We are a university robotics laboratory that builds prototypes for single users. A police search unit wants a small four-wheeled inspection robot that carries a camera under vehicles and through rooms while the operator keeps away.

1. It drives forward and back, and turns on the spot on dry concrete, also with its payload.
2. It reaches at least 0.25 m/s on level ground.
3. It carries 10 kg of payload.
4. With any one wheel on a rounded hump 70 mm high, all four wheels keep bearing.
5. Standing level and empty, it has at least 25 mm of ground clearance.
6. With its camera it fits a case bay 350 mm long, 370 mm wide and 160 mm high.
7. Ready to run, without payload, it weighs no more than 4.5 kg.
8. It runs for one hour at an average draw of 25 W from its own battery. The battery suits our 7.2 V nickel-metal hydride charger and is charged without taking it out.
9. The operator drives it by cable or by radio. The cable is the unit's own, with a nine-pin D plug (DE-9, screws 25 mm apart). Radio must reach 100 m in the open.
10. The camera is aimed by hand, at least 75° to either side of straight ahead. Allow for a push of 10 N at the lens.
11. One switch on the outside cuts all the drives.
12. A failed drive motor can be changed by itself, with the rest of the robot left assembled.
13. It works on dry floors and dry paving, at 5 to 35 °C.
14. We need one a year. Our students assemble and repair it with hand tools.

**Design reasoning**

**What the payload does to four wheels**

I allow 3.5 kg for the robot. That is 34 N, and 132 N with the payload. If the payload sits wholly over one side, midway between its wheels, a wheel there carries 98/2 + 34/4 = 58 N.

Turning on the spot is the hardest drive case, because the tyres scrub sideways. With a wheelbase of 190 mm, a track of 281 mm, 57 mm wheel radius, even loading and an assumed friction of 0.8, each wheel needs 0.8 × 132 × 0.095 / (4 × 0.1405) × 0.057 = 1.0 N m. Empty, it needs 0.26 N m.

A 70 mm hump under one wheel twists the wheel pairs against each other by asin(70/190) = 21.6°.

**Keeping four wheels down, and turning them**

| Choice | Option | Result |
|---|---|---|
| Frame | Rigid | One wheel hangs in the air on the hump |
| | Four sprung wheels | Each must move 17.5 mm under its empty share of 8.6 N, so 0.49 N/mm; the payload's 24.5 N a wheel then sinks it 50 mm |
| | **Two side halves on a crosswise pivot** | Four wheels bear, with no springs |
| Steering | Steered front wheels | Cannot turn on the spot |
| | **Skid steering** | Turns on the spot; costs torque |
| Drive | One motor a side, with belts | Needs 2.0 N m lasting from each motor |
| | **One motor a wheel, in line** | Needs 1.0 N m |

Each half is a tray: a 2 mm floor between a 50 × 50 × 3 mm inner angle and a 50 × 40 × 2 mm outer one. The right tray holds the battery. The left holds the camera, and the payload stands on its floor. An equipment box closes the rear of each tray.

**The drive line sets the width**

I use a large hobby servo converted to endless rotation. It has its own driver, stalls at 2.4 N m and turns at 330°/s, so 5.76 rad/s × 0.057 m = 0.33 m/s. I take 40% of stall, 0.96 N m, as lasting torque. Laden turns need slightly more than that and must be short.

The servo stands on end, which leaves 160 mm between the front and rear drives. Lying with its long end toward the middle, it would leave 92 mm, and battery, plug and fuses take about 120 mm.

From the centre plane outward come servo, horn, adapter, flexible coupling (80 to 110 mm), wall, bearing housing, and wheel nut at 166.5 mm. The coupling is rated 3 N m.

The servo's nylon output must not carry the wheel. An 8 mm shaft runs in two 688 bearings, 14 mm between centres, and the wheel's middle overhangs the outer one by 10 mm. With 58 N down and 46 N of scrub at the tyre, the outer bearing takes (58 × 24 + 46 × 57)/14 = 287 N, against a static rating of around 600 N. The shaft bends at (58 × 10 + 46 × 57)/50.3 = 64 MPa at that bearing. Across the cross pin's hole, where about 20 mm³ of section modulus is left, it sees up to (46 × 57 + 58 × 2)/20 = 137 MPa.

A 3 mm cross pin drives a 17 mm hexagon, the standard fit of 1:8 buggy wheels. At stall the pin shears at 2.4/0.008/7.07 = 42 MPa.

Wheel load also tilts the outer wall away from the servo. A milled bracket under each servo therefore bridges both angles. If it carried the wheel's load and scrub alone, its 12 × 5 mm neck would see (58 × 88.5 + 46 × 32.5)/50 = 133 MPa, about half of what the alloy stands.

**A pivot that also passes the wires**

A central load bends the pivot with 132/2 × 0.1405 = 9.3 N m. The journal is 15 mm with an 8.2 mm bore and sees 31 MPa. Two PTFE-lined flanged bushes, 8.5 mm between centres, carry 9300/8.5/(15 × 8) = 9 MPa of the 140 they bear. Pins in arc slots stop the twist at 30° each way.

Two supply leads and one signal lead cross through a liner in the bore, then part at plugs in the left tray. Cables stay short and do not stretch as the halves rock.

**The tail on a hump**

With a front wheel raised, its half tips back and the robot leans 7°. The floor's inner rear corner then lies about 52.5 mm below an axle that stands 57 mm up, so some 4 mm remain. I run the floor on under the boxes as a skid, so that aluminium touches before a box does. The radio box reaches further back and has a bevelled lid.

**Battery, fuses and switch**

Six C cells of 1.2 V and 4.5 Ah give 7.2 V and 32.4 Wh. They lie flat across the right tray and charge through their own plug.

Two stalled servos take 10 A at 6 V. Each half therefore has its own 10 A fuse, 11 A switch pole and 14 A regulator, and one slide switch on the control box opens both poles. The tether socket sits beside it, between two threaded posts for the plug's screws.

**Pieces for one robot a year**

No tooling pays at this number, so shapes come from sheet, bar, extrusion and powder.

| Pieces | Material | Process | What it asks of the shape |
|---|---|---|---|
| Angles | 6063-T6 | Sawn, milled | Stock sections |
| Floors, camera plate | 5052-H32 | Laser-cut | Flat, no bends |
| Edge strips | 6061-T6 | Sawn, drilled | Flat bar |
| Servo brackets | 6061-T6 | Milled | Steps, relieved inside corner |
| Pivot and bearing housings, adapters, hubs | 6061-T6 | Turned, then milled or drilled | Round about one axis |
| Pivot pin, wheel shafts | Stainless 303 | Turned | Shoulders as datums |
| Thrust washer, caps, encoder discs | Stainless 304 | Laser-cut | Flat |
| Disc collars | Acetal | Turned | Plain ring |
| Boxes, lids, camera and power brackets | PA12 | Nylon powder printing | 2 mm walls on the equipment boxes, bosses built in |
| Encoder pads, bay liners | PET | Laser-cut | Film |
| Battery pad | Foam | Laser-cut | Sheet |
| Circuit boards | FR4 | Etched, soldered | Flat |

Servos, couplings, bearings, bushes, wheels, the welded pack of cells, regulators, radio, controller module, plugs and camera are bought.

**Building and repairing it**

1. Fit the pivot parts and camera bracket to the inner angles, then screw on the floors.
2. Fit housings, brackets and strips to each outer angle, and bring it up from below.
3. Screw down the encoder boards, lower in each servo with its coupling, and slide each axle in from outside.
4. Fit battery, power bracket and boxes.
5. Join the halves with washer and nut, then the two plugs.
6. Fit camera and wheels, and trim the servos to standstill.

To change a drive, take off its wheel, undo the bearing cap's two screws and the coupling, and draw the axle out. A key reaches the servo's lug screws through holes in the outer wall. The servo lead unplugs behind the box lid. A front servo's lead is then lifted out of the 4 mm gap beside the rear servo, which its plug cannot pass. The right front servo's lead runs under the battery box, in a tunnel too low for its plug, so there the pack and its box come out first.

**Check against the brief**

1. Turning on the spot: empty, met by calculation. Laden, 1.02 N m is over the lasting 0.96 N m; how long the servos stand it is to be tested, in short turns, and if they overheat, stronger ones are needed.
2. Speed: met. The 0.33 m/s is unloaded, but the servos keep the 0.25 m/s asked up to 2.4 × (1 − 0.25/0.33) = 0.58 N m a wheel. That is 41 N in all, or 31% of the laden weight, and rolling on level ground takes far less.
3. Payload 10 kg: missed. The stresses above, at most 137 MPa in the metals, are under their yield of about 240 MPa. At the cross pin's hole they leave out the notch, the wheel nut's pull and fatigue: these, and the nut's tightening torque, must be worked out. Stiffness is to be tested. There is no load deck; the load must be compact and stand on the left floor, midway between the axles and clear of the leads. Nothing holds it when this floor tilts 22° on the hump: it needs a strapped deck above the leads, whose room and effect on tipping must be worked out.
4. Hump of 70 mm: met on geometry, with about 4 mm left at the tail. Tyre squash under payload may let the skid touch; to be tested, and if it does, the tail must be shortened or raised.
5. Clearance: met, 30 mm against 25 mm.
6. Size: met, 305 × 333 × 143 mm in a bay of 350 × 370 × 160 mm.
7. Mass: 3.5 kg estimated; to be weighed.
8. One hour at 25 W: met on rated capacity, 7.2 × 4.5 = 32.4 Wh; to be tested. C cells of 3.5 Ah would charge sooner, but their 25.2 Wh is only 1% over the need, and a pack gives less at 3.5 A and as it ages. The 4.5 Ah cells fall short once 7.4 Wh, or 23%, is lost, so they must be timed at 25 W, new and aged. The voltage and charging in place are met, provided the charger's lead has an XT60 plug for the pack's socket.
9. Cable: the plug fits, and its screws turn into the socket's two posts, threaded 4-40 UNC as is usual for these plugs; met on that point. With plain screws in the socket, only friction would hold the plug. The control program is still to be written. Radio range: to be tested.
10. Camera: aim met, 90° each way where 75° is asked. The 10 N push on the bought stand is to be tested; if it gives way, it needs a stiffer one.
11. Switch: met; its two poles cut the supply to both halves' drives. It is the only stop on the robot. For the control program I set a second one: it halts the wheels when the radio or cable in use has been silent for half a second, in which the robot rolls 0.33 × 0.5 = 0.17 m.
12. Single motor change: met for three drives, with only wheel, axle and box lid off. Missed for the right front one, where the battery and its box must come out too. Its lead needs an in-line plug ahead of that box; room for it is to be found.
13. Dry use: met. The boxes have open cable windows, so rain is excluded. Motors and regulators at 35 °C are to be tested, and so is the pack's hour at 5 °C, where it gives less.
14. One a year: met; no piece needs a mould or die. Hand tools: met. Bushes, bearings, dowels, eyelets, inserts and clinch nuts need a press and the pack a spot welder, so I buy the pack ready welded, and parts and spares with these pressed in, at a higher price. What is left for the students is screwed, plugged, crimped, shrunk, glued or soldered.

Three more weak spots remain. With all four servos stalled the pack sags below 6 V, so peak torque is not available on four wheels at once. Only gear friction holds the robot on a slope. Laden, it could roll into someone: the slope it holds switched off must be measured, and a brake added if the unit's ramps are steeper. The drive line is full from servo to wheel nut, so where it would grip is still open. Each encoder has one fork and gives speed, not direction.

**A loose load and a trapped lead**

The model that follows has no strapped deck, no in-line plug for the right front servo and no brake. The first two hold up its release, and so do the unwritten control program, the shaft's fatigue sum and the slope still to be measured.

design.py (build123d, millimetres) builds the pieces and their assembly, and ends with product, the parts list, where each made piece names the folder of its shop programs. Its other words: bodies: what moves as one, the first standing still; joins: how the copies of a body hold; joints: a tree, each at 0 in the pose drawn; holds_by: the pair that keeps a setting, or hand, or load; stops: copies that meet at the end of a range; rolls: how it runs on the floor; cables: drawn only; order: each copy with the way it comes from, and how far; show: about six seconds of the product at work; along: threaded on before the wire is fixed; carries: the load of its use; yearly: how many are made in a year; spec: the ratings, loads, sizes and flows of such a product; drives: what moves each axis; tools: tool points with their payload. Part 1 of 3:

FILE: design.py
"""GTR 2006: skid-steered inspection robot whose two halves rock on a crosswise pivot.

Standing level, x runs to the rear, y to the right and z up from the ground. Sizes across are
measured outward from the centre plane, and hold for both halves.
"""

import math

from build123d import *


LEFT, RIGHT = -1, 1
SIDES = (LEFT, RIGHT)
FRONT, REAR = -1, 1
ENDS = (FRONT, REAR)

# Whole robot
WIDTH = 333  # over the dome nuts
CLEARANCE = 30
WHEELBASE = 190
TRACK = 281
AXLE_X, AXLE_Z = WHEELBASE / 2, 57
PIVOT_Z = 63
TWIST, TWIST_LIMIT = 25, 30
CAMERA_PAN, PAN_LIMIT = 45, 90

# Screw holes: ISO 273 medium, ISO 10642 countersinks
M3, M3_CORE, M3_CLEAR, M3_SINK = 3, 2.5, 3.4, 6.72
M4, M4_CORE, M4_CLEAR, M4_SINK = 4, 3.3, 4.5, 8.96
M8, M8_PITCH = 8, 1.25
PILOT, INSERT_D, INSERT_L = 2.3, 4, 4  # for 2.9 tapping screws and M3 inserts
FLUSH_NUT_D, FLUSH_NUT_HOLE = 4.4, 4.35  # M3 flush clinch nuts
GRIP = 0.02  # interference of dowels, bushes, eyelets and the pack's plug

# Frame
FRAME_L = 236
FLOOR_T, FLOOR_Z = 2, 40  # its top face
FLOOR_IN, FLOOR_OUT = 8.5, 110.5
SKID_X, SKID_R = 146, 3  # the floor's tail is the skid that keeps the box off the ground when a front wheel climbs
SPARE_HOLE = (-111, 62)
UNDER_FLOOR = FLOOR_Z - FLOOR_T
INNER_Y, INNER_LEG, INNER_H, INNER_T = 5, 50, 50, 3
INNER_Z, INNER_FACE = UNDER_FLOOR - INNER_T, INNER_Y + INNER_T
OUTER_Y, OUTER_LEG, OUTER_H, OUTER_T = 114, 40, 50, 2
SLOT_L, SLOT_W = 13, 4
WALL_SLOTS = [(x, z) for x in (-103, 96) for z in (46, 63)]
LEG_SCREWS = [(x, y) for x in (-19, 19) for y in (16, 46)]
STRIP_L, STRIP_W, STRIP_T = 36, 10, UNDER_FLOOR - CLEARANCE - OUTER_T
STRIP_Y, STRIP_PITCH = OUTER_Y - OUTER_LEG + STRIP_L / 2, 18
STRIP_X = (-(FRAME_L - STRIP_W) / 2, 0, (FRAME_L - STRIP_W) / 2)
STRIP_HOLES = [(x, STRIP_Y + k * STRIP_PITCH / 2) for x in STRIP_X for k in (-1, 1)]
STRIP_BOLTS = [(x, y) for x, y in STRIP_HOLES if x and y > STRIP_Y]
STRIP_SCREWS = [p for p in STRIP_HOLES if p not in STRIP_BOLTS]

# Servo, Hitec HS-805BB: heights from its base, lengths from its output axis
SERVO_Y, SERVO_W, SERVO_L, SERVO_BELOW = 12, 30, 66, AXLE_Z - FLOOR_Z
SERVO_SEAMS, SERVO_SHOULDER, SERVO_DECK, SERVO_H = (7, 37), 48, 52, 57
GEAR_BOSS_AT, GEAR_BOSS, LABEL_RECESS = 26.5, (19, 26), (14, 20)
LUG_AT, LUG_T, LUG_W, LUG_L, LUG_PITCH, LUG_HOLE = 40, 3, 28, 9, 17, 5
SPLINE_D, SPLINE_TEETH, SPLINE_TOP, SPLINE_HOLE = 8, 15, 56.2, 8
TRIMMER, TRIMMER_T, TRIMMER_Y, TRIMMER_Z = 10, 5, 25, 65
BOOT_W, BOOT_H, BOOT_T = 8, 7, 4.5  # over the trimmer's pins
LEAD_Y, LEAD_Z = 42, 55
LUG_Y, LUG_Z = SERVO_Y + LUG_AT, FLOOR_Z - LUG_HOLE
LUG_BORE, EYELET_BORE, EYELET_D, EYELET_T = 4.2, 3.05, 7, 0.5  # eyelets fill the lower lug's holes and take the screws' pull
KEY_HOLES = [(e * AXLE_X + k * LUG_PITCH / 2, LUG_Z) for e in ENDS for k in (-1, 1)]  # a key reaches the lug screws through the outer wall

BRACKET_W, BRACKET_T, BRACKET_H, BRACKET_NOSE = 18, INNER_Z - CLEARANCE, UNDER_FLOOR - CLEARANCE, 24
BRACKET_PITCH, BRACKET_ROWS, BRACKET_TAP = 37, 9, 8
BRACKET_Y = LUG_Y - BRACKET_W / 2
BOLT_ROWS = [BRACKET_Y + k * BRACKET_ROWS / 2 for k in (-1, 1)]
ARM_X, ARM_W, ARM_END, ARM_RELIEF = 21, 12, OUTER_Y - OUTER_T - 1, 1.5  # from the axle, toward the robot's middle
ARM_STEPS = (INNER_Y + INNER_LEG + 0.5, OUTER_Y - OUTER_LEG - 0.5)  # its full height lies between the two legs
ARM_SCREW_Y, ARM_DOWEL_Y, DOWEL_D, DOWEL_L, DOWEL_PLAY = (87.5, 98.5), (79, 107), 3, 6, 0.05
BRACKET_BOLTS, LEG_BOLTS = ([(e * (AXLE_X + k * BRACKET_PITCH / 2), y) for e in ENDS for y in BOLT_ROWS] for k in (-1, 1))
ARM_SCREWS, ARM_DOWELS = ([(e * (AXLE_X - ARM_X), y) for e in ENDS for y in rows] for rows in (ARM_SCREW_Y, ARM_DOWEL_Y))
FRAME_NUTS = LEG_SCREWS + STRIP_SCREWS + ARM_SCREWS
NOTCH_W, NOTCH_Y, NOTCH_R = LUG_W + 1, LUG_Y - BRACKET_W - 0.5, 3

# Horn, adapter, encoder disc and coupling
HORN_D, HORN_Y, HORN_T, HORN_PILOT, HORN_CIRCLE = 25, 65.5, 4.5, 10, 19
HORN_HOLE, HORN_CLEAR, HORN_SINK, HORN_SINK_H = 1.7, 2.4, 4.5, 1  # for 2.2 tapping screws
ADAPTER_Y, ADAPTER_D, ADAPTER_T = HORN_Y + HORN_T, 28, 3
ADAPTER_RECESS, SHOULDER_D, SHOULDER_H, STUB_D, ADAPTER_L = 1.5, 10, 6.25, 6, 19
DISC_SEAT, DISC_FLAT, DISC_PLAY, SEAT_L = 8, 3.25, 0.2, 3  # the flat drives the disc
DISC_D, DISC_T, DISC_SLOTS, DISC_SLOT_W, DISC_SLOT_L = 27, 0.5, 36, 0.9, 2.5
DISC_Y = ADAPTER_Y + SHOULDER_H
COUPLING_Y, COUPLING_D, COUPLING_L = 80, 25, 30
COLLAR_D, COLLAR_T, COLLAR_BORE = 14, COUPLING_Y - DISC_Y - DISC_T, DISC_SEAT + 0.1  # the coupling is set against it and holds the disc
CLAMP_AT, CLAMP_R, CLAMP_SEAT = 4, 8, 3.5

# Encoder board
ENCODER_L, ENCODER_W, ENCODER_T, ENCODER_Y, ENCODER_PITCH, PAD_T = 28, 17, 1, DISC_Y + DISC_T / 2, 20, 0.5
FORK_V, FORK_PLUG, FORK_PLUG_TAIL, FORK_PLUG_H = -2.5, (10.5, 4.8), 4.5, 2.9  # from the board's middle; a JST SH plug looks to the rear
ENCODER_HOLES = [(k * ENCODER_PITCH / 2, FORK_V) for k in (-1, 1)]
ENCODER_SCREWS = [(e * AXLE_X + k * ENCODER_PITCH / 2, ENCODER_Y) for e in ENDS for k in (-1, 1)]

# Wheel bearings, ISO 15 size 688, sealed, clearance C3. They are pressed onto the shaft from both ends and slide in the housing,
# so that an axle draws out from outside once its cap is undone
BEARING_D, BEARING_BORE, BEARING_W, RING_D = 16, 8, 5, 10.4
BEARING_SPAN, AXLE_FLOAT = 19, 0.1
HOUSING_D, HOUSING_FLANGE, HOUSING_BOSS, HOUSING_L = 44, 8, 32, BEARING_SPAN + AXLE_FLOAT
HOUSING_SPIGOT, SPIGOT_L, SPIGOT_PLAY, HOUSING_BORE, HOUSING_CIRCLE = 20, 1.5, 0.06, 13.5, 35
CAP_T, CAP_PITCH, CAP_TAP, CAP_DRILL = 1, 26, 6.5, 8.5
CAP_HOLES = [(k * CAP_PITCH / 2, 0) for k in (-1, 1)]
SHAFT_Y, SHAFT_END, THREAD_Y = 100, 159.3, 147
SEAT_PLAY, SHAFT_GRIP, SHAFT_PLAY = 0.01, 0.004, 0.03  # H7 and k5 at the bearings; e7 in hub and coupling
HUB_AF, HUB_NOSE, HUB_FACE = 17, 4, 146  # the 17 mm hexagon of 1:8 model cars
HUB_Y = OUTER_Y + BEARING_SPAN
CROSS_PIN_D, CROSS_PIN_L, CROSS_PIN_Y, HUB_SLOT_W, HUB_SLOT_H = 3, 16, 142.5, 3.3, 6
DOME_NUT_H, WASHER_T = 16, 1.6
NUT_Y = WIDTH / 2 - DOME_NUT_H

# Wheel, 1:8 buggy: widths are overall, only the shoulder's is from its middle plane
RIM_W, RIM_R, RIM_LIP, RIM_WALL, RIM_HUB_D, SPOKES, SPOKE_T = 39, 36.5, 1.5, 1.5, 25, 14, 3.2
TYRE_W, CARCASS_R, CROWN_R, TYRE_WALL, SHOULDER_W, KNOB_H = 41, 53.5, 40, 2, 18, 3.5
TREAD_REPEATS, SIDEWALL_RIBS, SIDEWALL_RIB_R = 8, (0.15, 0.8), 0.4  # the ribs' places from bead to shoulder
# blocks of one repeat and one side: degrees round, from the middle, length, width
KNOBS = [(0, 2.2, 5, 3.4), (0, 7.5, 5, 4.5), (11.25, 2.8, 5, 4.6), (-11.25, 2.8, 5, 4.6), (22.5, 7, 5.2, 5), (7.5, 11, 4.5, 4), (-7.5, 11, 4.5, 4),
         (16, 15, 5.5, 4), (-16, 15, 5.5, 4), (3.4, 15.8, 3.6, 3.2), (-3.4, 15.8, 3.6, 3.2)]

# Frame pivot
JOURNAL_D, JOURNAL_PLAY, BUSH_D, BUSH_L = 15, 0.05, 17, 9
BUSH_FLANGE_D, BUSH_FLANGE_T = 23, 1
PIVOT_FLANGE_D, THRUST_D, THRUST_T = 42, 24, 1.5
PIN_FLANGE_T, PIVOT_FLANGE_T = INNER_Y, INNER_Y - BUSH_FLANGE_T
PIVOT_BOSS_D, PIVOT_HOUSING_L, PIVOT_SPIGOT_L = 24, 16.5, 2.5
PIVOT_BORE, LINER_D, LINER_BORE, END_PLAY = 8.2, 8, 7, 0.2
FUNNEL_L, FUNNEL_ANGLE = 6, 60  # the wires turn rearward in it, outside the battery box
FUNNEL_D = PIVOT_BORE + 2 * FUNNEL_L * math.tan(math.radians(FUNNEL_ANGLE / 2))
JOURNAL_L = PIVOT_HOUSING_L + 2 * BUSH_FLANGE_T + END_PLAY
PIVOT_THREAD, PIVOT_PITCH, PIVOT_THREAD_L, WASHER_SEAT, RELIEF_D, RELIEF_L = 12, 1, 8, 1, 10.6, 1.5  # M12 x 1
PIN_BACK, PIN_TIP = -PIN_FLANGE_T - PIVOT_SPIGOT_L, JOURNAL_L + PIVOT_THREAD_L
LINER_START = PIN_BACK + FUNNEL_L - 0.5
PIVOT_CIRCLE_R, PIVOT_ANGLES = 16.5, (35, 145, 215, 325)
PIVOT_HOLES = [(PIVOT_CIRCLE_R * math.cos(math.radians(a)), PIVOT_CIRCLE_R * math.sin(math.radians(a))) for a in PIVOT_ANGLES]
STOP_PIN_D, STOP_PIN_L, STOP_PIN_OUT, STOP_SLOT_W = 5, 10, 4, 5.4  # their rear ends clock the pin in the wall
STOP_PINS = [(0, k * PIVOT_CIRCLE_R) for k in (-1, 1)]
STOP_ARC = TWIST_LIMIT - math.degrees((STOP_SLOT_W - STOP_PIN_D) / 2 / PIVOT_CIRCLE_R)

BOX_X = {LEFT: 123, RIGHT: 119}
BOX_H = {LEFT: 61, RIGHT: 65}
BOX_SPLIT = {LEFT: 15, RIGHT: 25.5}
BOX_IN, BOX_L, BOX_DEPTH, BOX_WALL, BOX_EDGE = 3, 114, 30, 2, 2.5
HEEL_L, HEEL_H = 7, 3.5  # the radio box reaches further back, so its lid is bevelled behind the skid
BOX_Y = BOX_IN + BOX_L / 2
POST_IN, POST_R, POST_SEAT = 4.5, 4, 2
BOX_FEET, BOX_FOOT_X, BOX_FOOT_H = (20, 96), 8, 9.5
ENCODER_HOLE_D, ENCODER_HOLE_Z = 6, 45.5  # the rear encoder's small plug passes it
WINDOW_Y, WINDOW_Z = {LEFT: (7, 23), RIGHT: (7, 17)}, (53, 90)
LEAD_WINDOW = (10, 14)  # the rear servo's plug passes it
SOCKET_X, SOCKET_Y, SOCKET_PITCH, SOCKET_BACK, SOCKET_WINDOW = 10, 55, 25, (10.7, 19.3), (11.4, 20.5)  # DE-9, IEC 60807-3
SOCKET_POST, UNC4 = (4.75, 5, 6, 4.5), 2.84  # across flats, height, stud and depth of the 4-40 UNC thread for the plug's screws
SWITCH_X, SWITCH_Y, SWITCH_PITCH = 9.5, 89, 28.6  # a standard-size slide switch
SWITCH_KNOB, SWITCH_THROW, SWITCH_POLES, SWITCH_LUGS, SWITCH_DEPTH = 6, 5.6, 5, 7, 12
SWITCH_LUG_T, LOGIC_FUSE_D, LOGIC_FUSE_L = 0.6, 2.8, 8  # the fuse is soldered to a lug
RADIO_Y, RADIO_Z, RADIO, RADIO_HOLE = 77, 66, (9, 30, 20), 7.5
REGULATOR_Y, REGULATOR_Z, REGULATOR = 94, 61, (10, 36, 18)

# Boards, on the box lids; u runs to the left and v up from a board's middle
BOARD_T, BOARD_X, BOARD_Z, BOARD_H, BOARD_HOLE = 1.6, 23, 70, 42, 3.2
DRIVE_BOARD_L, DRIVE_BOARD_Y, DRIVE_HOLES = 42, 26.5, [(-17, 17), (17, 17), (0, -3)]
CONTROL_BOARD_L, CONTROL_BOARD_Y, CONTROL_HOLES = 58, 80, [(-25, 17), (-8, 17), (-25, -17), (25, -17)]
PH_H, SERVO_PLUG_H, TERMINAL_ENTRY = 8, 17.6, 3.5  # JST PH and Molex Micro-Fit 3.0 plugs
# reference: piece, u, v, turn
DRIVE_PLUGS = {"J1": ("Supply terminal", 0, -16, 0), "J2": ("Servo plug", -15.5, -12.5, 90), "J3": ("Servo plug", 15.5, -12.5, -90),
               "J4": ("Encoder plug", -17, -1, 90), "J5": ("Encoder plug", 17, -1, -90), "J6": ("Link plug", 0, 7, 0),
               "J7": ("Feed plug", -7.5, 16.5, 0), "J8": ("Signal plug", 5.5, 16.5, 0)}
CONTROL_PLUGS = {"J1": ("Feed plug", -24.5, 7, 90), "J2": ("Link plug", 25, 4, -90), "J3": ("Link plug", 6.5, 17, 0),
                 "J4": ("Signal plug", 22, 17, 0), "A1": ("Stamp module", 1, -4, 0)}

# Battery pack, bought ready welded: six IEC HR14 cells, drawn at their largest, with a fuse and two end insulators under a shrunk sleeve
CELL_D, CELL_L, FOLD_T, TAB_T, TAB_W, TAB_TIP, INSULATOR_T, SLEEVE_T, SLEEVE_RIM = 26.2, 50, 0.6, 0.3, 8, 4, 0.25, 0.15, 8
STICK_L = 2 * CELL_L + FOLD_T
PACK_L = STICK_L + 2 * (TAB_T + INSULATOR_T + SLEEVE_T)
PACK_FUSE_D, PACK_FUSE_L = 6, 22  # in its sleeving; it lies in the front valley between the cells, straight on the minus tab
VALLEY_Z = math.sqrt((CELL_D + PACK_FUSE_D) ** 2 - CELL_D ** 2) / 2  # over the cells' axes
PACK_LEAD_Y, SLEEVE_WINDOW = (98, 104), (16, 11)  # plus and minus run in the valleys, and leave the sleeve here

# The largest pack has 0.7 mm of play between the ribbon's runs and 1 mm between the liners.
BATTERY_FRONT, BAY_L, BATTERY_REAR, BATTERY_W, BATTERY_H = -79.5, 80, 13, 103.2, 35.5
BATTERY_WALL, BATTERY_END, BATTERY_FLOOR, BATTERY_LID_T, LINER_T = 1.2, 1, 1.5, 2.5, 0.5
BAY_FRONT = BATTERY_FRONT + BATTERY_WALL
BAY_REAR, BATTERY_Y = BAY_FRONT + BAY_L, (INNER_FACE + OUTER_Y - OUTER_T) / 2
CELL_X = [BAY_FRONT + BAY_L / 2 + k * CELL_D for k in (-1, 0, 1)]
VALLEY_X = [x + CELL_D / 2 for x in CELL_X[:2]]
SIDE_TUNNEL, FRONT_TUNNEL = (7, 3.8), (9.5, 4.3, 82)  # width, height and length: the front drive's leads pass under the box
PACK_SEAT = SIDE_TUNNEL[1] + BATTERY_END
PACK_TOP, CELL_Z = PACK_SEAT + CELL_D + 2 * SLEEVE_T, FLOOR_Z + PACK_SEAT + SLEEVE_T + CELL_D / 2
BATTERY_SCREWS = [(x, BATTERY_Y) for x in VALLEY_X]
BATTERY_POSTS = [(8, BATTERY_Y + k * 27) for k in (-1, 1)]
TONGUES, TONGUE_W, TONGUE_T, TONGUE_PITCH = 3, 12, 1, 36
RIBBON_W, RIBBON_T, RIBBON_TAIL = 25, 0.2, 28
FOAM_L, FOAM_W, FOAM_T = 50, 56, 6  # soft polyurethane, which the lid squeezes by 30%
STOP_RIB_Y, STOP_RIB_L, STOP_RIB_W, STOP_RIB_GAP = 32, 64, 2, 0.8  # at a bump the pack meets two ribs in the lid,
LEAD_GROOVE_Y, LEAD_GROOVE_DEPTH = (94, 108), 1  # which leave its leads 4.4 mm of height in their groove

# Power bracket, behind the battery box. The pack's socket is gripped at both sides and drawn off to the rear.
PACK_PLUG_X, PACK_PLUG_Y, PACK_PLUG_Z = 26, 74, 57  # its mouth
PACK_PLUG, PACK_PLUG_PITCH, CUP_D, CUP_L, PACK_SOCKET_OUT = (15.6, 16, 8.2), 7.2, 4.3, 4, 13  # Amass XT60
PLUG_FLANGE, PLUG_SCREW_PITCH = (33, 12, 2), 25
POWER_BASE_T, UPRIGHT_T, POWER_ARCH = 3, 8, (10, 6)  # the plus leads pass the arch under the plug
POWER_SCREWS = [(10, 61), (33, 87)]
FUSE_X, FUSE_Y, FUSE, FUSE_EAR, FUSE_EAR_Z, FUSE_EAR_T, FUSE_LEAD_Z = (27, 35), 38.5, (8, 30, 16), 7.5, 8, 2, 4
FUSE_SCREWS = [(x + k * FUSE_EAR, FUSE_Y) for x, k in zip(FUSE_X, (-1, 1))]
FLUSH_NUTS = {LEFT: FRAME_NUTS + ENCODER_SCREWS, RIGHT: FRAME_NUTS + ENCODER_SCREWS + BATTERY_SCREWS + POWER_SCREWS}

# Plugs that part the halves, in the left tray
CLIP_X, CLIP_Y, CLIP_BASE = -45, 25, 1.5
SUPPLY_PLUG, SUPPLY_SHROUD, SUPPLY_PITCH = (34, 5.4, 9.6), (11, 6.8, 11.6), 4.2  # Molex Mini-Fit Jr.
LINK_PLUG_X, HALF_PLUG_Y, HALF_PLUG = -50, 38, (20, 11, 7)

# Camera
CAMERA_X, CAMERA_Y, CAMERA_Z = 31, 26, 131
MOUNT_L, MOUNT_W, MOUNT_H, MOUNT_Z = 24, 32, 27, 55
MOUNT_SCREW_Z, CONVERTER, CONVERTER_Z = (59, 78), (18, 22, 12), 66.5
PLATE_W, PLATE_Y, PLATE_PITCH, PLATE_SCREW_Y = 24, 30, 17, 36
STAND_Z = MOUNT_Z + MOUNT_H + FLOOR_T
STAND_D, STAND_H, HEAD, PEG_ARC = 29, 28, 23, 30
STUD_L, STUD_NUT_AF, STUD_NUT_H = 6, 7, 3.2

BELOW, ABOVE = (Align.CENTER, Align.CENTER, Align.MAX), (Align.CENTER, Align.CENTER, Align.MIN)


# Shared features
def turned(outline, mode=Mode.ADD):
    """Revolves an outline of (diameter, z) points about the z axis."""
    with BuildSketch(Plane.XZ) as section:
        Polygon(*[(d / 2, z) for d, z in outline], align=None)
    revolve(section.sketch, Axis.Z, mode=mode)


def block(x, y, z, mode=Mode.ADD):
    """A box between two values of each of x, y and z."""
    with Locations((sum(x) / 2, sum(y) / 2, sum(z) / 2)):
        Box(abs(x[1] - x[0]), abs(y[1] - y[0]), abs(z[1] - z[0]), mode=mode)


def facing(point, normal):
    """The place of a hole's mouth on a face that looks along normal."""
    return Plane(origin=point, z_dir=normal).location


def sector(radius, middle, angle):
    """Corners of a fan about the origin that covers a sector."""
    return [(0, 0), *[(2 * radius * math.cos(a), 2 * radius * math.sin(a)) for a in (math.radians(middle + angle * k / 4) for k in range(-2, 3))]]


def angle_section(leg, height, wall):
    """A length of extruded angle: heel on the x axis, leg along y, wall up."""
    with BuildSketch(Plane.YZ) as section:
        Polygon((0, 0), (leg, 0), (leg, wall), (wall, wall), (wall, height), (0, height), align=None)
    extrude(section.sketch, FRAME_L / 2, both=True)


# Frame
def inner_angle(side):
    """The left angle is fitted end for end, so its x runs forward."""
    with BuildPart() as angle:
        angle_section(INNER_LEG, INNER_H, INNER_T)
        with BuildSketch(Plane.XZ):
            with Locations(*[(side * x, z - INNER_Z) for x, z in WALL_SLOTS]):
                SlotOverall(SLOT_L, SLOT_W)
            with Locations((0, PIVOT_Z - INNER_Z)):
                Circle(PIVOT_BOSS_D / 2)
        extrude(amount=-INNER_T, mode=Mode.SUBTRACT)
        with BuildSketch():
            with Locations(*[(e * AXLE_X, INNER_LEG) for e in ENDS]):
                RectangleRounded(NOTCH_W, 2 * (INNER_Y + INNER_LEG - NOTCH_Y), NOTCH_R)
            with Locations(*[(x, y - INNER_Y) for x, y in BRACKET_BOLTS]):
                Circle(M3_CLEAR / 2)
        extrude(amount=INNER_T, mode=Mode.SUBTRACT)
        with Locations(*[facing((x, y - INNER_Y, 0), (0, 0, -1)) for x, y in LEG_SCREWS + LEG_BOLTS]):
            CounterSinkHole(M3_CLEAR / 2, M3_SINK / 2, INNER_T, 90)
        with Locations(*[facing((x, INNER_T, PIVOT_Z - INNER_Z + z), (0, 1, 0)) for x, z in PIVOT_HOLES]):
            if side == RIGHT:
                CounterSinkHole(M4_CLEAR / 2, M4_SINK / 2, INNER_T, 90)
            else:
                Hole(M4_CLEAR / 2, INNER_T)
        if side == LEFT:
            with Locations(*[facing((-CAMERA_X, 0, z - INNER_Z), (0, -1, 0)) for z in MOUNT_SCREW_Z]):
                CounterSinkHole(M3_CLEAR / 2, M3_SINK / 2, INNER_T, 90)
        else:
            with Locations(*[facing((x, INNER_T, PIVOT_Z - INNER_Z + z), (0, 1, 0)) for x, z in STOP_PINS]):
                Hole(STOP_SLOT_W / 2, INNER_T)
    return angle.part


def make_left_inner_angle():
    return inner_angle(LEFT)


def make_right_inner_angle():
    return inner_angle(RIGHT)


def make_outer_angle():
    with BuildPart() as angle:
        angle_section(OUTER_LEG, OUTER_H, OUTER_T)
        with Locations(*[facing((e * AXLE_X, OUTER_T, AXLE_Z - CLEARANCE), (0, 1, 0)) for e in ENDS]):
            Hole(HOUSING_SPIGOT / 2, OUTER_T)
            with PolarLocations(HOUSING_CIRCLE / 2, 4, 45):
                CounterSinkHole(M3_CLEAR / 2, M3_SINK / 2, OUTER_T, 90)
        with Locations(*[facing((x, OUTER_T, z - CLEARANCE), (0, 1, 0)) for x, z in KEY_HOLES]):
            Hole(M3_CLEAR / 2, OUTER_T)
        with Locations(*[facing((x, OUTER_Y - y, 0), (0, 0, -1)) for x, y in STRIP_HOLES + ARM_SCREWS]):
            CounterSinkHole(M3_CLEAR / 2, M3_SINK / 2, OUTER_T, 90)
        with Locations(*[(x, OUTER_Y - y, OUTER_T) for x, y in ARM_DOWELS]):
            Hole((DOWEL_D + DOWEL_PLAY) / 2, OUTER_T)
    return angle.part


def floor(side):
    front, rear = -FRAME_L / 2, SKID_X
    with BuildPart() as plate:
        with BuildSketch() as blank:
            with Locations(((front + rear) / 2, side * (FLOOR_IN + FLOOR_OUT) / 2)):
                Rectangle(rear - front, FLOOR_OUT - FLOOR_IN)
            for end, radius in ((0, 1), (-1, SKID_R)):
                fillet(blank.vertices().group_by(Axis.X)[end], radius)
            with Locations(*[(e * AXLE_X, side * (LUG_Y + LUG_T / 2)) for e in ENDS]):
                RectangleRounded(NOTCH_W, LUG_T + 2, 0.5, mode=Mode.SUBTRACT)
        extrude(blank.sketch, FLOOR_T)
        with Locations(*[(x, side * y, FLOOR_T) for x, y in [*BRACKET_BOLTS, *LEG_BOLTS, *STRIP_BOLTS, SPARE_HOLE, *[(BOX_X[side] + BOX_FOOT_X, y) for y in BOX_FEET]]]):
            Hole(M3_CLEAR / 2)
        with Locations(*[(x, side * y, FLOOR_T) for x, y in FLUSH_NUTS[side]]):
            Hole(FLUSH_NUT_HOLE / 2)
    return plate.part


def make_left_floor():
    return floor(LEFT)


def make_right_floor():
    return floor(RIGHT)


def make_edge_strip():
    with BuildPart() as strip:
        Box(STRIP_W, STRIP_L, STRIP_T, align=ABOVE)
        with GridLocations(0, STRIP_PITCH, 1, 2):
            Hole(M3_CLEAR / 2)
    return strip.part


def make_servo_bracket():
    """x = 0 lies under the axle. The nose rises through the inner leg's notch and takes the servo's lug; the arm runs under that leg and over the outer one."""
    nose, arm, back = BRACKET_NOSE / 2, (ARM_X - ARM_W / 2, ARM_X + ARM_W / 2), LUG_Y - BRACKET_W
    with BuildPart() as bracket:
        with BuildSketch() as plan:
            Polygon((-nose, back), (arm[1], back), (arm[1], ARM_END), (arm[0], ARM_END), (arm[0], LUG_Y), (-nose, LUG_Y), align=None)
            with Locations((arm[0] - ARM_RELIEF, LUG_Y)):
                Circle(ARM_RELIEF, mode=Mode.SUBTRACT)  # room for the lug's corner
        extrude(plan.sketch, BRACKET_H)
        block((nose, arm[1]), (back, ARM_STEPS[0]), (BRACKET_T, BRACKET_H), Mode.SUBTRACT)
        block(arm, (ARM_STEPS[1], ARM_END), (0, OUTER_T), Mode.SUBTRACT)
        with Locations(*[facing((BRACKET_PITCH / 2, y, 0), (0, 0, -1)) for y in BOLT_ROWS]):
            CounterSinkHole(M3_CLEAR / 2, M3_SINK / 2, BRACKET_T, 90)
        with Locations(*[(ARM_X, y) for y in ARM_SCREW_Y]):
            Hole(M3_CLEAR / 2)
        with Locations(*[(ARM_X, y) for y in ARM_DOWEL_Y]):
            Hole((DOWEL_D - GRIP) / 2)
        with Locations(*[facing((k * LUG_PITCH / 2, back, LUG_Z - CLEARANCE), (0, -1, 0)) for k in (-1, 1)]):
            Hole(M3 / 2, BRACKET_W)
            Hole(M3_CLEAR / 2, BRACKET_W - BRACKET_TAP)
    return bracket.part


def make_mirrored_servo_bracket():
    with BuildPart() as bracket:
        add(make_servo_bracket())
        mirror(about=Plane.YZ, mode=Mode.REPLACE)
    return bracket.part


# Frame pivot: z runs from the pin's flange
def make_pivot_pin():
    journal, spigot, back, tip, relief = JOURNAL_D - JOURNAL_PLAY, PIVOT_BOSS_D - SPIGOT_PLAY, PIN_BACK, PIN_TIP, JOURNAL_L + WASHER_SEAT
    with BuildPart() as pin:
        turned([(FUNNEL_D, back), (spigot - 1, back), (spigot, back + 0.5), (spigot, -PIN_FLANGE_T), (PIVOT_FLANGE_D, -PIN_FLANGE_T),
                (PIVOT_FLANGE_D, 0), (journal, 0), (journal, JOURNAL_L - 0.3), (journal - 0.6, JOURNAL_L), (PIVOT_THREAD, JOURNAL_L), (PIVOT_THREAD, relief),
                (RELIEF_D, relief), (RELIEF_D, relief + RELIEF_L), (PIVOT_THREAD, relief + RELIEF_L), (PIVOT_THREAD, tip - 0.6), (PIVOT_THREAD - 1.2, tip),
                (PIVOT_BORE + 1, tip), (PIVOT_BORE, tip - 0.5), (PIVOT_BORE, back + FUNNEL_L)])
        with Locations(*PIVOT_HOLES):
            Hole(M4 / 2)
        with Locations(*STOP_PINS):
            Hole((STOP_PIN_D - GRIP) / 2)
    return pin.part


def make_pivot_housing():
    boss, seat = PIVOT_BOSS_D - SPIGOT_PLAY, BUSH_D - GRIP
    with BuildPart() as housing:
        turned([(seat + 2, 0), (PIVOT_FLANGE_D, 0), (PIVOT_FLANGE_D, PIVOT_FLANGE_T), (boss, PIVOT_FLANGE_T), (boss, PIVOT_HOUSING_L - 0.5),
                (boss - 1, PIVOT_HOUSING_L), (seat + 2, PIVOT_HOUSING_L), (seat, PIVOT_HOUSING_L - 1), (seat, 1)])
        with Locations(*PIVOT_HOLES):
            Hole(M4 / 2)
        with BuildSketch():
            for middle in (90, 270):
                SlotArc(Edge.make_circle(PIVOT_CIRCLE_R, start_angle=middle - STOP_ARC, end_angle=middle + STOP_ARC), STOP_SLOT_W)
        extrude(amount=PIVOT_FLANGE_T, mode=Mode.SUBTRACT)
    return housing.part


def ring(bore, outside, height):
    with BuildPart() as part:
        Cylinder(outside / 2, height, align=ABOVE)
        Hole(bore / 2)
    return part.part


def flanged(bore, outside, length, flange_d, flange_t):
    """z = 0 lies under the flange; the barrel runs along z."""
    with BuildPart() as part:
        turned([(bore, -flange_t), (flange_d, -flange_t), (flange_d, 0), (outside, 0), (outside, length - 0.3), (outside - 0.4, length), (bore, length)])
    return part.part


def make_thrust_washer():
    """The nut clamps it on the journal's shoulder, and the outer bush's flange runs on it."""
    return ring(PIVOT_THREAD + 0.3, THRUST_D, THRUST_T)


def make_pivot_liner():
    """A length of tube that keeps the wires off the pin's bore."""
    return ring(LINER_BORE, LINER_D, PIN_TIP + 0.5 - LINER_START)


def make_pivot_bush():
    return flanged(JOURNAL_D, BUSH_D, BUSH_L - BUSH_FLANGE_T, BUSH_FLANGE_D, BUSH_FLANGE_T)


# Wheel drive: z runs outward along the axle, y up
def make_servo_case():
    low, high, step = -SERVO_BELOW, SERVO_L - SERVO_BELOW, 34
    with BuildPart() as case:
        with BuildSketch() as plan:
            with Locations((0, (low + high) / 2)):
                RectangleRounded(SERVO_W, SERVO_L, 2)
        extrude(plan.sketch, SERVO_SHOULDER)
        chamfer(case.faces().sort_by(Axis.Z)[0].edges(), 0.8)
        with BuildSketch(Plane.XY.offset(SERVO_SHOULDER)):
            with Locations((0, (low + step) / 2)):
                RectangleRounded(SERVO_W, step - low, 2)
        extrude(amount=SERVO_DECK - SERVO_SHOULDER)
        chamfer(case.faces().sort_by(Axis.Z)[-1].edges(), 1)
        # bosses over the gear pins and the output bearing
        with Locations((0, step, SERVO_SHOULDER)):
            Cylinder(8, SERVO_H - SERVO_SHOULDER - 3, align=ABOVE)
        with BuildSketch(Plane.XY.offset(SERVO_SHOULDER)):
            with Locations((0, GEAR_BOSS_AT)):
                RectangleRounded(*GEAR_BOSS, 2.5)
        extrude(amount=SERVO_H - SERVO_SHOULDER)
        chamfer(case.faces().sort_by(Axis.Z)[-1].edges(), 0.7)
        with BuildSketch(Plane.XY.offset(SERVO_H)):
            with Locations((0, GEAR_BOSS_AT)):
                RectangleRounded(*LABEL_RECESS, 1)
        extrude(amount=-0.3, mode=Mode.SUBTRACT)
        with Locations((0, 0, SERVO_DECK)):
            Cylinder(12, 0.2, align=ABOVE)
            Cylinder(9, 0.4, align=ABOVE)
            Hole(SPLINE_D / 2 + 0.1, 10)
        # slotted lugs, the upper one with a rib
        with BuildSketch(Plane.XY.offset(LUG_AT)):
            with Locations((0, low - LUG_L / 2 + 1), (0, high + LUG_L / 2 - 1)):
                RectangleRounded(LUG_W, LUG_L + 2, 1.5)
            with Locations((0, (low + high) / 2)):
                with GridLocations(LUG_PITCH, SERVO_L + 2 * LUG_HOLE, 2, 2):
                    Circle(LUG_BORE / 2, mode=Mode.SUBTRACT)
                with GridLocations(LUG_PITCH, SERVO_L + 2 * LUG_L, 2, 2):
                    Rectangle(1.4, 2 * (LUG_L - LUG_HOLE), mode=Mode.SUBTRACT)
        extrude(amount=LUG_T)
        with BuildSketch(Plane.YZ):
            Polygon((high, LUG_AT + LUG_T), (high + LUG_L - 1, LUG_AT + LUG_T), (high, SERVO_SHOULDER - 1), align=None)
        extrude(amount=0.75, both=True)
        # seams of the three-part case, and the heads of its four screws
        with BuildSketch(*[Plane.XY.offset(z) for z in SERVO_SEAMS]):
            with Locations((0, (low + high) / 2)):
                Rectangle(SERVO_W + 1, SERVO_L + 1)
                RectangleRounded(SERVO_W - 0.6, SERVO_L - 0.6, 1.7, mode=Mode.SUBTRACT)
        extrude(amount=0.4, mode=Mode.SUBTRACT)
        with Locations((0, (low + high) / 2)):
            with GridLocations(SERVO_W - 7.5, SERVO_L - 7.5, 2, 2):
                Cylinder(2.5, 2.5, align=ABOVE, mode=Mode.SUBTRACT)
                with Locations((0, 0, 0.6)):
                    Cylinder(2, 2, align=ABOVE)
    return case.part


def make_lug_eyelet():
    return flanged(EYELET_BORE, LUG_BORE + GRIP, LUG_T, EYELET_D, EYELET_T)


def spline():
    with BuildSketch() as teeth:
        RegularPolygon(SPLINE_D / 2 - 0.4, SPLINE_TEETH)
        with PolarLocations(SPLINE_D / 2 - 0.4, SPLINE_TEETH):
            Rectangle(0.8, 0.7)
    return teeth.sketch


def make_servo_output():
    with BuildPart() as output:
        with Locations((0, 0, SERVO_DECK + 0.6)):
            Cylinder(SPLINE_D / 2, 10.5, align=BELOW)
        extrude(Pos(0, 0, SERVO_DECK + 0.6) * spline(), SPLINE_TOP - SERVO_DECK - 0.6)
        with Locations((0, 0, SPLINE_TOP)):
            Hole(M3 / 2, SPLINE_HOLE)
    return output.part


def make_trimmer():
    """Its screw looks along x, which is up on the servo."""
    with BuildPart() as trimmer:
        Box(TRIMMER, TRIMMER, TRIMMER_T, align=ABOVE)
        fillet(trimmer.edges().filter_by(Axis.Z), 1)
        with Locations(facing((TRIMMER / 2, 2.8, TRIMMER_T - 1.3), (1, 0, 0))):
            Cylinder(1.1, 1.5, align=ABOVE)
            with Locations((0, 0, 1.5)):
                Box(0.6, 2.4, 1.5, mode=Mode.SUBTRACT)
    return trimmer.part


def make_trimmer_boot():
    """It hangs under the trimmer, in the trimmer's frame."""
    with BuildPart() as boot:
        with BuildSketch(Plane.YZ.offset(-TRIMMER / 2)):
            with Locations((0, BOOT_T / 2)):
                RectangleRounded(BOOT_W, BOOT_T, 1.5)
        extrude(amount=-BOOT_H)
        chamfer(boot.faces().sort_by(Axis.X)[0].edges(), 0.5)
    return boot.part


def make_servo_horn():
    hub, web = SERVO_Y + SERVO_DECK + 0.7 - HORN_Y, SERVO_Y + SPLINE_TOP - HORN_Y
    with BuildPart() as horn:
        turned([(0, hub), (13, hub), (13, 0), (HORN_D, 0), (HORN_D, HORN_T), (HORN_PILOT - 0.1, HORN_T), (HORN_PILOT - 0.1, HORN_T + 1),
                (6.2, HORN_T + 1), (6.2, web + 1), (0, web + 1)])
        with PolarLocations(HORN_D / 2 + 2.5, 4):
            Cylinder(6, HORN_T / 2, align=ABOVE, mode=Mode.SUBTRACT)
        extrude(Pos(0, 0, hub) * spline(), web - hub, mode=Mode.SUBTRACT)
        Hole(M3_CLEAR / 2)
        with PolarLocations(HORN_CIRCLE / 2, 4, 45):
            Hole(HORN_HOLE / 2)
    return horn.part


def make_adapter():
    seat_end = SHOULDER_H + SEAT_L
    with BuildPart() as adapter:
        turned([(0, ADAPTER_RECESS), (HORN_PILOT, ADAPTER_RECESS), (HORN_PILOT, 0), (ADAPTER_D - 0.6, 0), (ADAPTER_D, 0.3), (ADAPTER_D, ADAPTER_T - 0.3),
                (ADAPTER_D - 0.6, ADAPTER_T), (SHOULDER_D, ADAPTER_T), (SHOULDER_D, SHOULDER_H), (DISC_SEAT, SHOULDER_H), (DISC_SEAT, seat_end - 0.3),
                (DISC_SEAT - 0.6, seat_end), (STUB_D, seat_end), (STUB_D, ADAPTER_L - 0.5), (STUB_D - 1, ADAPTER_L), (0, ADAPTER_L)])
        block((DISC_FLAT, DISC_SEAT), (-DISC_SEAT, DISC_SEAT), (SHOULDER_H, seat_end), Mode.SUBTRACT)
        with Locations((0, 0, ADAPTER_T)):
            with PolarLocations(HORN_CIRCLE / 2, 4, 45):
                CounterBoreHole(HORN_CLEAR / 2, HORN_SINK / 2, HORN_SINK_H, ADAPTER_T)
    return adapter.part


def make_encoder_disc():
    with BuildPart() as disc:
        with BuildSketch():
            Circle(DISC_D / 2)
            Circle((DISC_SEAT + DISC_PLAY) / 2, mode=Mode.SUBTRACT)
            with Locations((DISC_FLAT + DISC_PLAY / 2, 0)):
                Rectangle(2, DISC_SEAT, align=(Align.MIN, Align.CENTER))
            with PolarLocations(DISC_D / 2, DISC_SLOTS):
                Rectangle(2 * DISC_SLOT_L, DISC_SLOT_W, mode=Mode.SUBTRACT)
        extrude(amount=DISC_T)
    return disc.part


def make_disc_collar():
    return ring(COLLAR_BORE, COLLAR_D, COLLAR_T)


def make_coupling():
    slits, pitch, kerf = 6, 2.2, 0.8
    first = (COUPLING_L - (slits - 1) * pitch) / 2
    with BuildPart() as coupling:
        turned([(STUB_D + 1, 0), (COUPLING_D - 1, 0), (COUPLING_D, 0.5), (COUPLING_D, COUPLING_L - 0.5), (COUPLING_D - 1, COUPLING_L), (BEARING_BORE + 1, COUPLING_L),
                (BEARING_BORE, COUPLING_L - 0.5), (BEARING_BORE, COUPLING_L - first), (10, COUPLING_L - first), (10, first), (STUB_D, first), (STUB_D, 0.5)])
        for k, turn in enumerate((0, 180, 90, 270, 180, 0)):
            with BuildSketch(Plane.XY.offset(first + k * pitch)):
                Circle(COUPLING_D)
                Rectangle(COUPLING_D, 4, rotation=turn, align=(Align.MAX, Align.CENTER), mode=Mode.SUBTRACT)
            extrude(amount=kerf / 2, both=True, mode=Mode.SUBTRACT)
        for z, span in ((CLAMP_AT, (0, first)), (COUPLING_L - CLAMP_AT, (COUPLING_L - first, COUPLING_L))):
            block((0, COUPLING_D), (-0.5, 0.5), span, Mode.SUBTRACT)
            with Locations(facing((CLAMP_R, CLAMP_SEAT, z), (0, 1, 0))):
                Cylinder(3.1, COUPLING_D, align=ABOVE, mode=Mode.SUBTRACT)
                Hole(M3_CLEAR / 2, CLAMP_SEAT)
                Hole(M3 / 2, COUPLING_D)
    return coupling.part


def make_bearing_housing():
    spigot, seat = HOUSING_SPIGOT - SPIGOT_PLAY, BEARING_D + SEAT_PLAY
    with BuildPart() as housing:
        turned([(HOUSING_BORE + 0.6, -SPIGOT_L), (spigot - 0.6, -SPIGOT_L), (spigot, 0.3 - SPIGOT_L), (spigot, 0), (HOUSING_D, 0), (HOUSING_D, HOUSING_FLANGE - 0.5),
                (HOUSING_D - 1, HOUSING_FLANGE), (HOUSING_BOSS, HOUSING_FLANGE), (HOUSING_BOSS, HOUSING_L - 0.3), (HOUSING_BOSS - 0.6, HOUSING_L), (seat + 1, HOUSING_L),
                (seat, HOUSING_L - 0.5), (seat, 0), (HOUSING_BORE, 0), (HOUSING_BORE, 0.3 - SPIGOT_L)])
        with Locations((0, 0, HOUSING_FLANGE)):
            with PolarLocations(HOUSING_CIRCLE / 2, 4, 45):
                Hole(M3 / 2, HOUSING_FLANGE)
        with Locations(*[(x, y, HOUSING_L) for x, y in CAP_HOLES]):
            Hole(M3 / 2, CAP_TAP)
            Hole(M3_CORE / 2, CAP_DRILL)
    return housing.part


def make_bearing_cap():
    with BuildPart() as cap:
        add(ring(HOUSING_BORE, HOUSING_BOSS, CAP_T))
        with Locations(*CAP_HOLES):
            Hole(M3_CLEAR / 2)
    return cap.part


def make_bearing_inner_ring():
    return ring(BEARING_BORE, 10.6, BEARING_W)


def make_bearing_outer_ring():
    return ring(11, BEARING_D, BEARING_W)


def make_wheel_shaft():
    """z = 0 is the inner bearing's inner face; a collar parts the two bearings, and the end is threaded M8."""
    seat, land, collar = BEARING_BORE - SHAFT_PLAY, BEARING_BORE + SHAFT_GRIP, (BEARING_W, BEARING_SPAN - BEARING_W)
    tail, run_out, tip = (y - OUTER_Y for y in (SHAFT_Y, THREAD_Y, SHAFT_END))
    with BuildPart() as shaft:
        turned([(0, tail), (seat - 1, tail), (seat, tail + 0.5), (seat, -0.1), (land, 0), (land, collar[0]), (RING_D, collar[0]), (RING_D, collar[1]), (land, collar[1]),
                (land, BEARING_SPAN), (seat, BEARING_SPAN + 0.1), (seat, run_out - 0.5), (M8, run_out), (M8, tip - 0.8), (M8 - 1.6, tip), (0, tip)])
        with Locations(facing((0, 0, CROSS_PIN_Y - OUTER_Y), (0, 1, 0))):
            Hole((CROSS_PIN_D - GRIP) / 2)
    return shaft.part


def make_wheel_hub():
    """The nut clamps it against the inner ring; its slot takes the cross pin."""
    length, bore = HUB_FACE - HUB_Y, BEARING_BORE
    with BuildPart() as hub:
        with BuildSketch():
            RegularPolygon(HUB_AF / 2, 6, major_radius=False)
        extrude(amount=length)
        turned([(bore + 0.6, 0), (RING_D, 0), (RING_D, HUB_NOSE), (HUB_AF + 4, HUB_NOSE), (HUB_AF + 4, length - 2.5), (HUB_AF - 1, length),
                (bore, length), (bore, 0.3)], Mode.INTERSECT)
        with Locations((0, 0, length)):
            Box(HUB_SLOT_W, HUB_AF, HUB_SLOT_H, align=BELOW, mode=Mode.SUBTRACT)
    return hub.part


def make_rim():
    half, inside, lip = RIM_W / 2, 2 * (RIM_R - RIM_WALL), 2 * (RIM_R + RIM_LIP)
    web, seat = HUB_FACE - TRACK / 2, NUT_Y - WASHER_T - TRACK / 2
    with BuildPart() as rim:
        turned([(inside + 1.6, -half), (lip, -half), (lip, RIM_LIP - half), (2 * RIM_R, RIM_LIP - half), (2 * RIM_R, half - RIM_LIP), (lip, half - RIM_LIP),
                (lip, half), (inside + 1, half), (inside, half - 2), (inside, 3 - half)])
        turned([(M8 + 0.2, web - 6), (RIM_HUB_D, web - 6), (RIM_HUB_D, seat + 3.5), (RIM_HUB_D - 3, seat + 4), (18, seat + 4), (17, seat), (M8 + 0.2, seat)])
        with BuildSketch(Plane.XZ) as spoke_side:
            with BuildLine():
                Polyline((RIM_HUB_D / 2 - 1, seat + 3.5), (RIM_HUB_D / 2 - 1, web - 5), (RIM_R - 1, half - 13), (RIM_R - 1, half - 2))
                RadiusArc((RIM_R - 1, half - 2), (RIM_HUB_D / 2 - 1, seat + 3.5), -150)
            make_face()
        spoke = extrude(spoke_side.sketch, SPOKE_T / 2, both=True, mode=Mode.PRIVATE)
        with PolarLocations(0, SPOKES):
            add(spoke)
        with BuildSketch(Plane.XY.offset(web)):
            RegularPolygon(HUB_AF / 2 + 0.1, 6, major_radius=False)
        extrude(amount=-6, mode=Mode.SUBTRACT)
    return rim.part


def crown(across, height=0):
    """Radius and width of a point that stands height over the carcass."""
    tilt = math.asin(across / CROWN_R)
    return CARCASS_R - CROWN_R + (CROWN_R + height) * math.cos(tilt), (CROWN_R + height) * math.sin(tilt)


def tyre_room():
    (r, w), bead = crown(SHOULDER_W - 1.5, -TYRE_WALL), RIM_W / 2 - RIM_LIP - 3
    with BuildSketch(Plane.XZ) as room:
        with BuildLine():
            Line((RIM_R, -bead), (RIM_R, bead))
            ThreePointArc((RIM_R, bead), (43.5, TYRE_W / 2 - TYRE_WALL), (r, w))
            ThreePointArc((r, w), (CARCASS_R - TYRE_WALL, 0), (r, -w))
            ThreePointArc((r, -w), (43.5, TYRE_WALL - TYRE_W / 2), (RIM_R, -bead))
        make_face()
    return room.sketch


def make_tyre_foam():
    with BuildPart() as foam:
        revolve(tyre_room(), Axis.Z)
    return foam.part


def make_tyre():
    (r, w), lip, half = crown(SHOULDER_W), RIM_R + RIM_LIP, RIM_W / 2
    with BuildPart() as tyre:
        with BuildSketch(Plane.XZ) as section:
            with BuildLine():
                Polyline((lip, -half), (lip, RIM_LIP - half), (RIM_R, RIM_LIP - half), (RIM_R, half - RIM_LIP), (lip, half - RIM_LIP), (lip, half))
                sidewall = ThreePointArc((lip, half), (44, TYRE_W / 2), (r, w))
                ThreePointArc((r, w), (CARCASS_R, 0), (r, -w))
                ThreePointArc((r, -w), (44, -TYRE_W / 2), (lip, -half))
            make_face()
            with Locations(*[((sidewall @ at).X, k * (sidewall @ at).Y) for at in SIDEWALL_RIBS for k in (-1, 1)]):
                Circle(SIDEWALL_RIB_R)
        revolve(section.sketch, Axis.Z)
        revolve(tyre_room(), Axis.Z, mode=Mode.SUBTRACT)
        blocks = []
        for turn, across, length, width in KNOBS:
            with BuildSketch() as foot:
                Rectangle(width + 0.6, length + 0.6)
            knob = extrude(foot.sketch, KNOB_H + 0.6, taper=4, mode=Mode.PRIVATE)
            for at in (across, -across):
                root, z = crown(at, -0.6)
                seat = Pos(root, 0, z) * Rot(0, 90 - math.degrees(math.asin(at / CROWN_R)), 0)
                blocks += [Rot(0, 0, turn + k * 360 / TREAD_REPEATS) * seat * knob for k in range(TREAD_REPEATS)]
        add(blocks)
    return tyre.part


# Boards and what they carry
def board(length, width, thickness, holes):
    with BuildPart() as part:
        with BuildSketch():
            RectangleRounded(length, width, 1)
            with Locations(*holes):
                Circle(BOARD_HOLE / 2, mode=Mode.SUBTRACT)
        extrude(amount=thickness)
    return part.part


def make_control_board():
    return board(CONTROL_BOARD_L, BOARD_H, BOARD_T, CONTROL_HOLES)

def make_drive_board():
    return board(DRIVE_BOARD_L, BOARD_H, BOARD_T, DRIVE_HOLES)


def make_encoder_board():
    return board(ENCODER_L, ENCODER_W, ENCODER_T, ENCODER_HOLES)


def make_encoder_pad():
    return board(ENCODER_L, ENCODER_W, PAD_T, ENCODER_HOLES)


def make_fork_plug():
    """A side-entry header with its plug in it; the lead leaves along x."""
    with BuildPart() as part:
        block((-1.7, 2.6), (-2.5, 2.5), (0, FORK_PLUG_H))
        block((2.6, FORK_PLUG_TAIL), (-2, 2), (0.1, FORK_PLUG_H))
    return part.part


def make_cable_clip():
    """z = 0 is its adhesive face; its two jaws grip the supply plug's shroud."""
    length, width, height = SUPPLY_SHROUD
    with BuildPart() as clip:
        Box(12, 12, CLIP_BASE, align=ABOVE)
        Box(length - 3, width + 2, CLIP_BASE + height - 2, align=ABOVE)
        with Locations((0, 0, CLIP_BASE)):
            Box(length, width - 2 * GRIP, height, align=ABOVE, mode=Mode.SUBTRACT)
    return clip.part


def make_pivot_supply_plug():
    """Plug and socket together, one pole over the other. The socket is the pivot's live half; its latch lies on top."""
    length, _, height = SUPPLY_SHROUD
    with BuildPart() as pair:
        with Locations((0, 0, height / 2)):
            Box(*SUPPLY_SHROUD)
            Box(*SUPPLY_PLUG)
        with BuildSketch(Plane.XZ):
            Polygon((0, height), (2, height), (2, height + 1), (length / 2 + 1, height + 1), (length / 2 + 1, height - 2), (length / 2 + 3, height - 2),
                    (length / 2 + 3, height + 1), (length + 3, height + 2), (length + 3, height + 3.2), (0, height + 2.2), align=None)
        extrude(amount=1.7, both=True)
    return pair.part


def make_pivot_link_plug():
    """Plug and socket together; the pivot's half is small enough to pass its nut."""
    length, width, height = HALF_PLUG
    with BuildPart() as pair:
        block((-length / 2, length / 2 - 5), (-width / 2, width / 2), (0, height))
        with Locations((0, 0, height / 2)):
            Box(length, 8.6, 4.8)
    return pair.part


def make_encoder_fork():
    with BuildPart() as fork:
        Box(4, 5, 4, align=ABOVE)
        block((-2, 2), (-1, 1), (1.2, 4), Mode.SUBTRACT)
    return fork.part


def plug(ways, pitch, width, height):
    """A keyed header with its plug in it."""
    length = (ways + 1) * pitch - 0.1
    with BuildPart() as part:
        Box(length, width, height - 2, align=ABOVE)
        Box(length - 1, width - 1, height, align=ABOVE)
        block((-pitch / 2, pitch / 2), (width / 2 - 0.5, width / 2), (2, height), Mode.SUBTRACT)
    return part.part


def make_servo_plug():
    return plug(3, 3, 5.8, SERVO_PLUG_H)


def make_feed_plug():
    return plug(2, 2, 4.5, PH_H)


def make_encoder_plug():
    return plug(3, 2, 4.5, PH_H)


def make_signal_plug():
    return plug(4, 2, 4.5, PH_H)


def make_link_plug():
    return plug(8, 2, 4.5, PH_H)


def make_supply_terminal():
    with BuildPart() as terminal:
        Box(7, 7.6, 9, align=ABOVE)
        with GridLocations(3.5, 0, 2, 1):
            with Locations((0, 0, 9)):
                Hole(1.3, 1.5)
            with Locations((0, -3.8, TERMINAL_ENTRY)):
                Box(2.4, 2, 2.6, mode=Mode.SUBTRACT)
    return terminal.part


def make_stamp_module():
    with BuildPart() as module:
        with GridLocations(0, 15.24, 1, 2):
            Box(30.5, 2.5, 5, align=ABOVE)
        block((-15.25, 15.25), (-8.5, 8.5), (5, 6.2))
        block((-12, -2), (-2.7, 2.7), (6.2, 8))
        block((3, 8), (-5, -1), (6.2, 7.7))
    return module.part


def make_regulator():
    with BuildPart() as regulator:
        Box(*REGULATOR)
        fillet(regulator.edges().filter_by(Axis.Y), 1)
    return regulator.part


def make_radio_receiver():
    with BuildPart() as radio:
        Box(*RADIO)
        fillet(radio.edges().filter_by(Axis.X), 2)
        with Locations(facing((-RADIO[0] / 2, 0, 0), (-1, 0, 0))):
            Hole(M3 / 2, RADIO_HOLE)
    return radio.part


def make_main_switch():
    """z = 0 lies on the underside of the panel; the front pole switches the right half, the rear pole the left."""
    with BuildPart() as switch:
        Box(13.7, SWITCH_PITCH + 6.4, 2, align=BELOW)
        Box(13.7, 22.6, 8, align=BELOW)
        with GridLocations(SWITCH_POLES, SWITCH_LUGS, 2, 3):
            Box(3, SWITCH_LUG_T, SWITCH_DEPTH, align=BELOW)
        with Locations((0, -SWITCH_THROW / 2)):
            Box(SWITCH_KNOB, SWITCH_KNOB, BOX_WALL + 7.5, align=ABOVE)
        chamfer(switch.faces().sort_by(Axis.Z)[-1].edges(), 0.6)
        with GridLocations(0, SWITCH_PITCH, 1, 2):
            Hole(M3 / 2)
    return switch.part


def make_tether_socket():
    with BuildPart() as socket:
        with BuildSketch():
            RectangleRounded(12.5, 30.8, 1)
            with GridLocations(0, SOCKET_PITCH, 1, 2):
                Circle(BOARD_HOLE / 2, mode=Mode.SUBTRACT)
        extrude(amount=1)
        with BuildSketch() as shell:
            Trapezoid(17.4, 8, 80, rotation=90)
            fillet(shell.vertices(), 2.2)
        extrude(shell.sketch, 6)
        with BuildSketch() as back:
            Trapezoid(SOCKET_BACK[1] + 0.7, SOCKET_BACK[0], 80, rotation=90)
            fillet(back.vertices(), 2.2)
        extrude(back.sketch, -6)
        for x, pins in ((1.42, 5), (-1.42, 4)):
            with Locations((x, 0, 6)):
                with GridLocations(0, 2.77, 1, pins):
                    Hole(0.55, 4)
                    with Locations((0, 0, -12)):
                        Cylinder(0.8, 3.5, align=BELOW)
    return socket.part


def make_socket_post():
    """z = 0 lies on the socket's flange; the plug's screw turns into the top."""
    flats, height, stud, depth = SOCKET_POST
    with BuildPart() as post:
        with BuildSketch():
            RegularPolygon(flats / 2, 6, major_radius=False)
        extrude(amount=height)
        Cylinder(M3 / 2, stud, align=BELOW)
        with Locations((0, 0, height)):
            Hole(UNC4 / 2, depth)
    return post.part


def make_logic_fuse():
    with BuildPart() as fuse:
        Cylinder(LOGIC_FUSE_D / 2, LOGIC_FUSE_L, align=ABOVE)
    return fuse.part


# Equipment boxes: x = 0 is the front face, y = 0 the robot's centre plane, z = 0 the underside
def box_posts(side):
    return [(side * (BOX_Y + j * (BOX_L / 2 - POST_IN)), z) for j in (-1, 1) for z in (POST_IN, BOX_H[side] - POST_IN)]


def board_holes(side):
    holes = [(side * DRIVE_BOARD_Y - u, BOARD_Z + v) for u, v in DRIVE_HOLES]
    return holes + [(CONTROL_BOARD_Y - u, BOARD_Z + v) for u, v in CONTROL_HOLES if side == RIGHT]


def box_shell(side, closed, opening):
    """One half of a box, from its closed face to its opening, with the corner posts."""
    way, height = math.copysign(1, opening - closed), BOX_H[side]
    with BuildPart() as shell:
        with BuildSketch(Plane.YZ.offset(closed)):
            with Locations((side * BOX_Y, height / 2)):
                RectangleRounded(BOX_L, height, BOX_EDGE)
        extrude(amount=opening - closed)
        fillet(shell.faces().sort_by(Axis.X)[0 if way > 0 else -1].edges(), BOX_EDGE - 0.5)
        chamfer(shell.faces().sort_by(Axis.X)[-1 if way > 0 else 0].edges(), 0.4)
        with BuildSketch(Plane.YZ.offset(opening)):
            with Locations((side * BOX_Y, height / 2)):
                Rectangle(BOX_L - 2 * BOX_WALL, height - 2 * BOX_WALL)
                with GridLocations(BOX_L - 2 * POST_IN + POST_R, height - 2 * POST_IN + POST_R, 2, 2):
                    RectangleRounded(3 * POST_R, 3 * POST_R, POST_R, mode=Mode.SUBTRACT)
        extrude(amount=closed + way * BOX_WALL - opening, mode=Mode.SUBTRACT)
    return shell.part
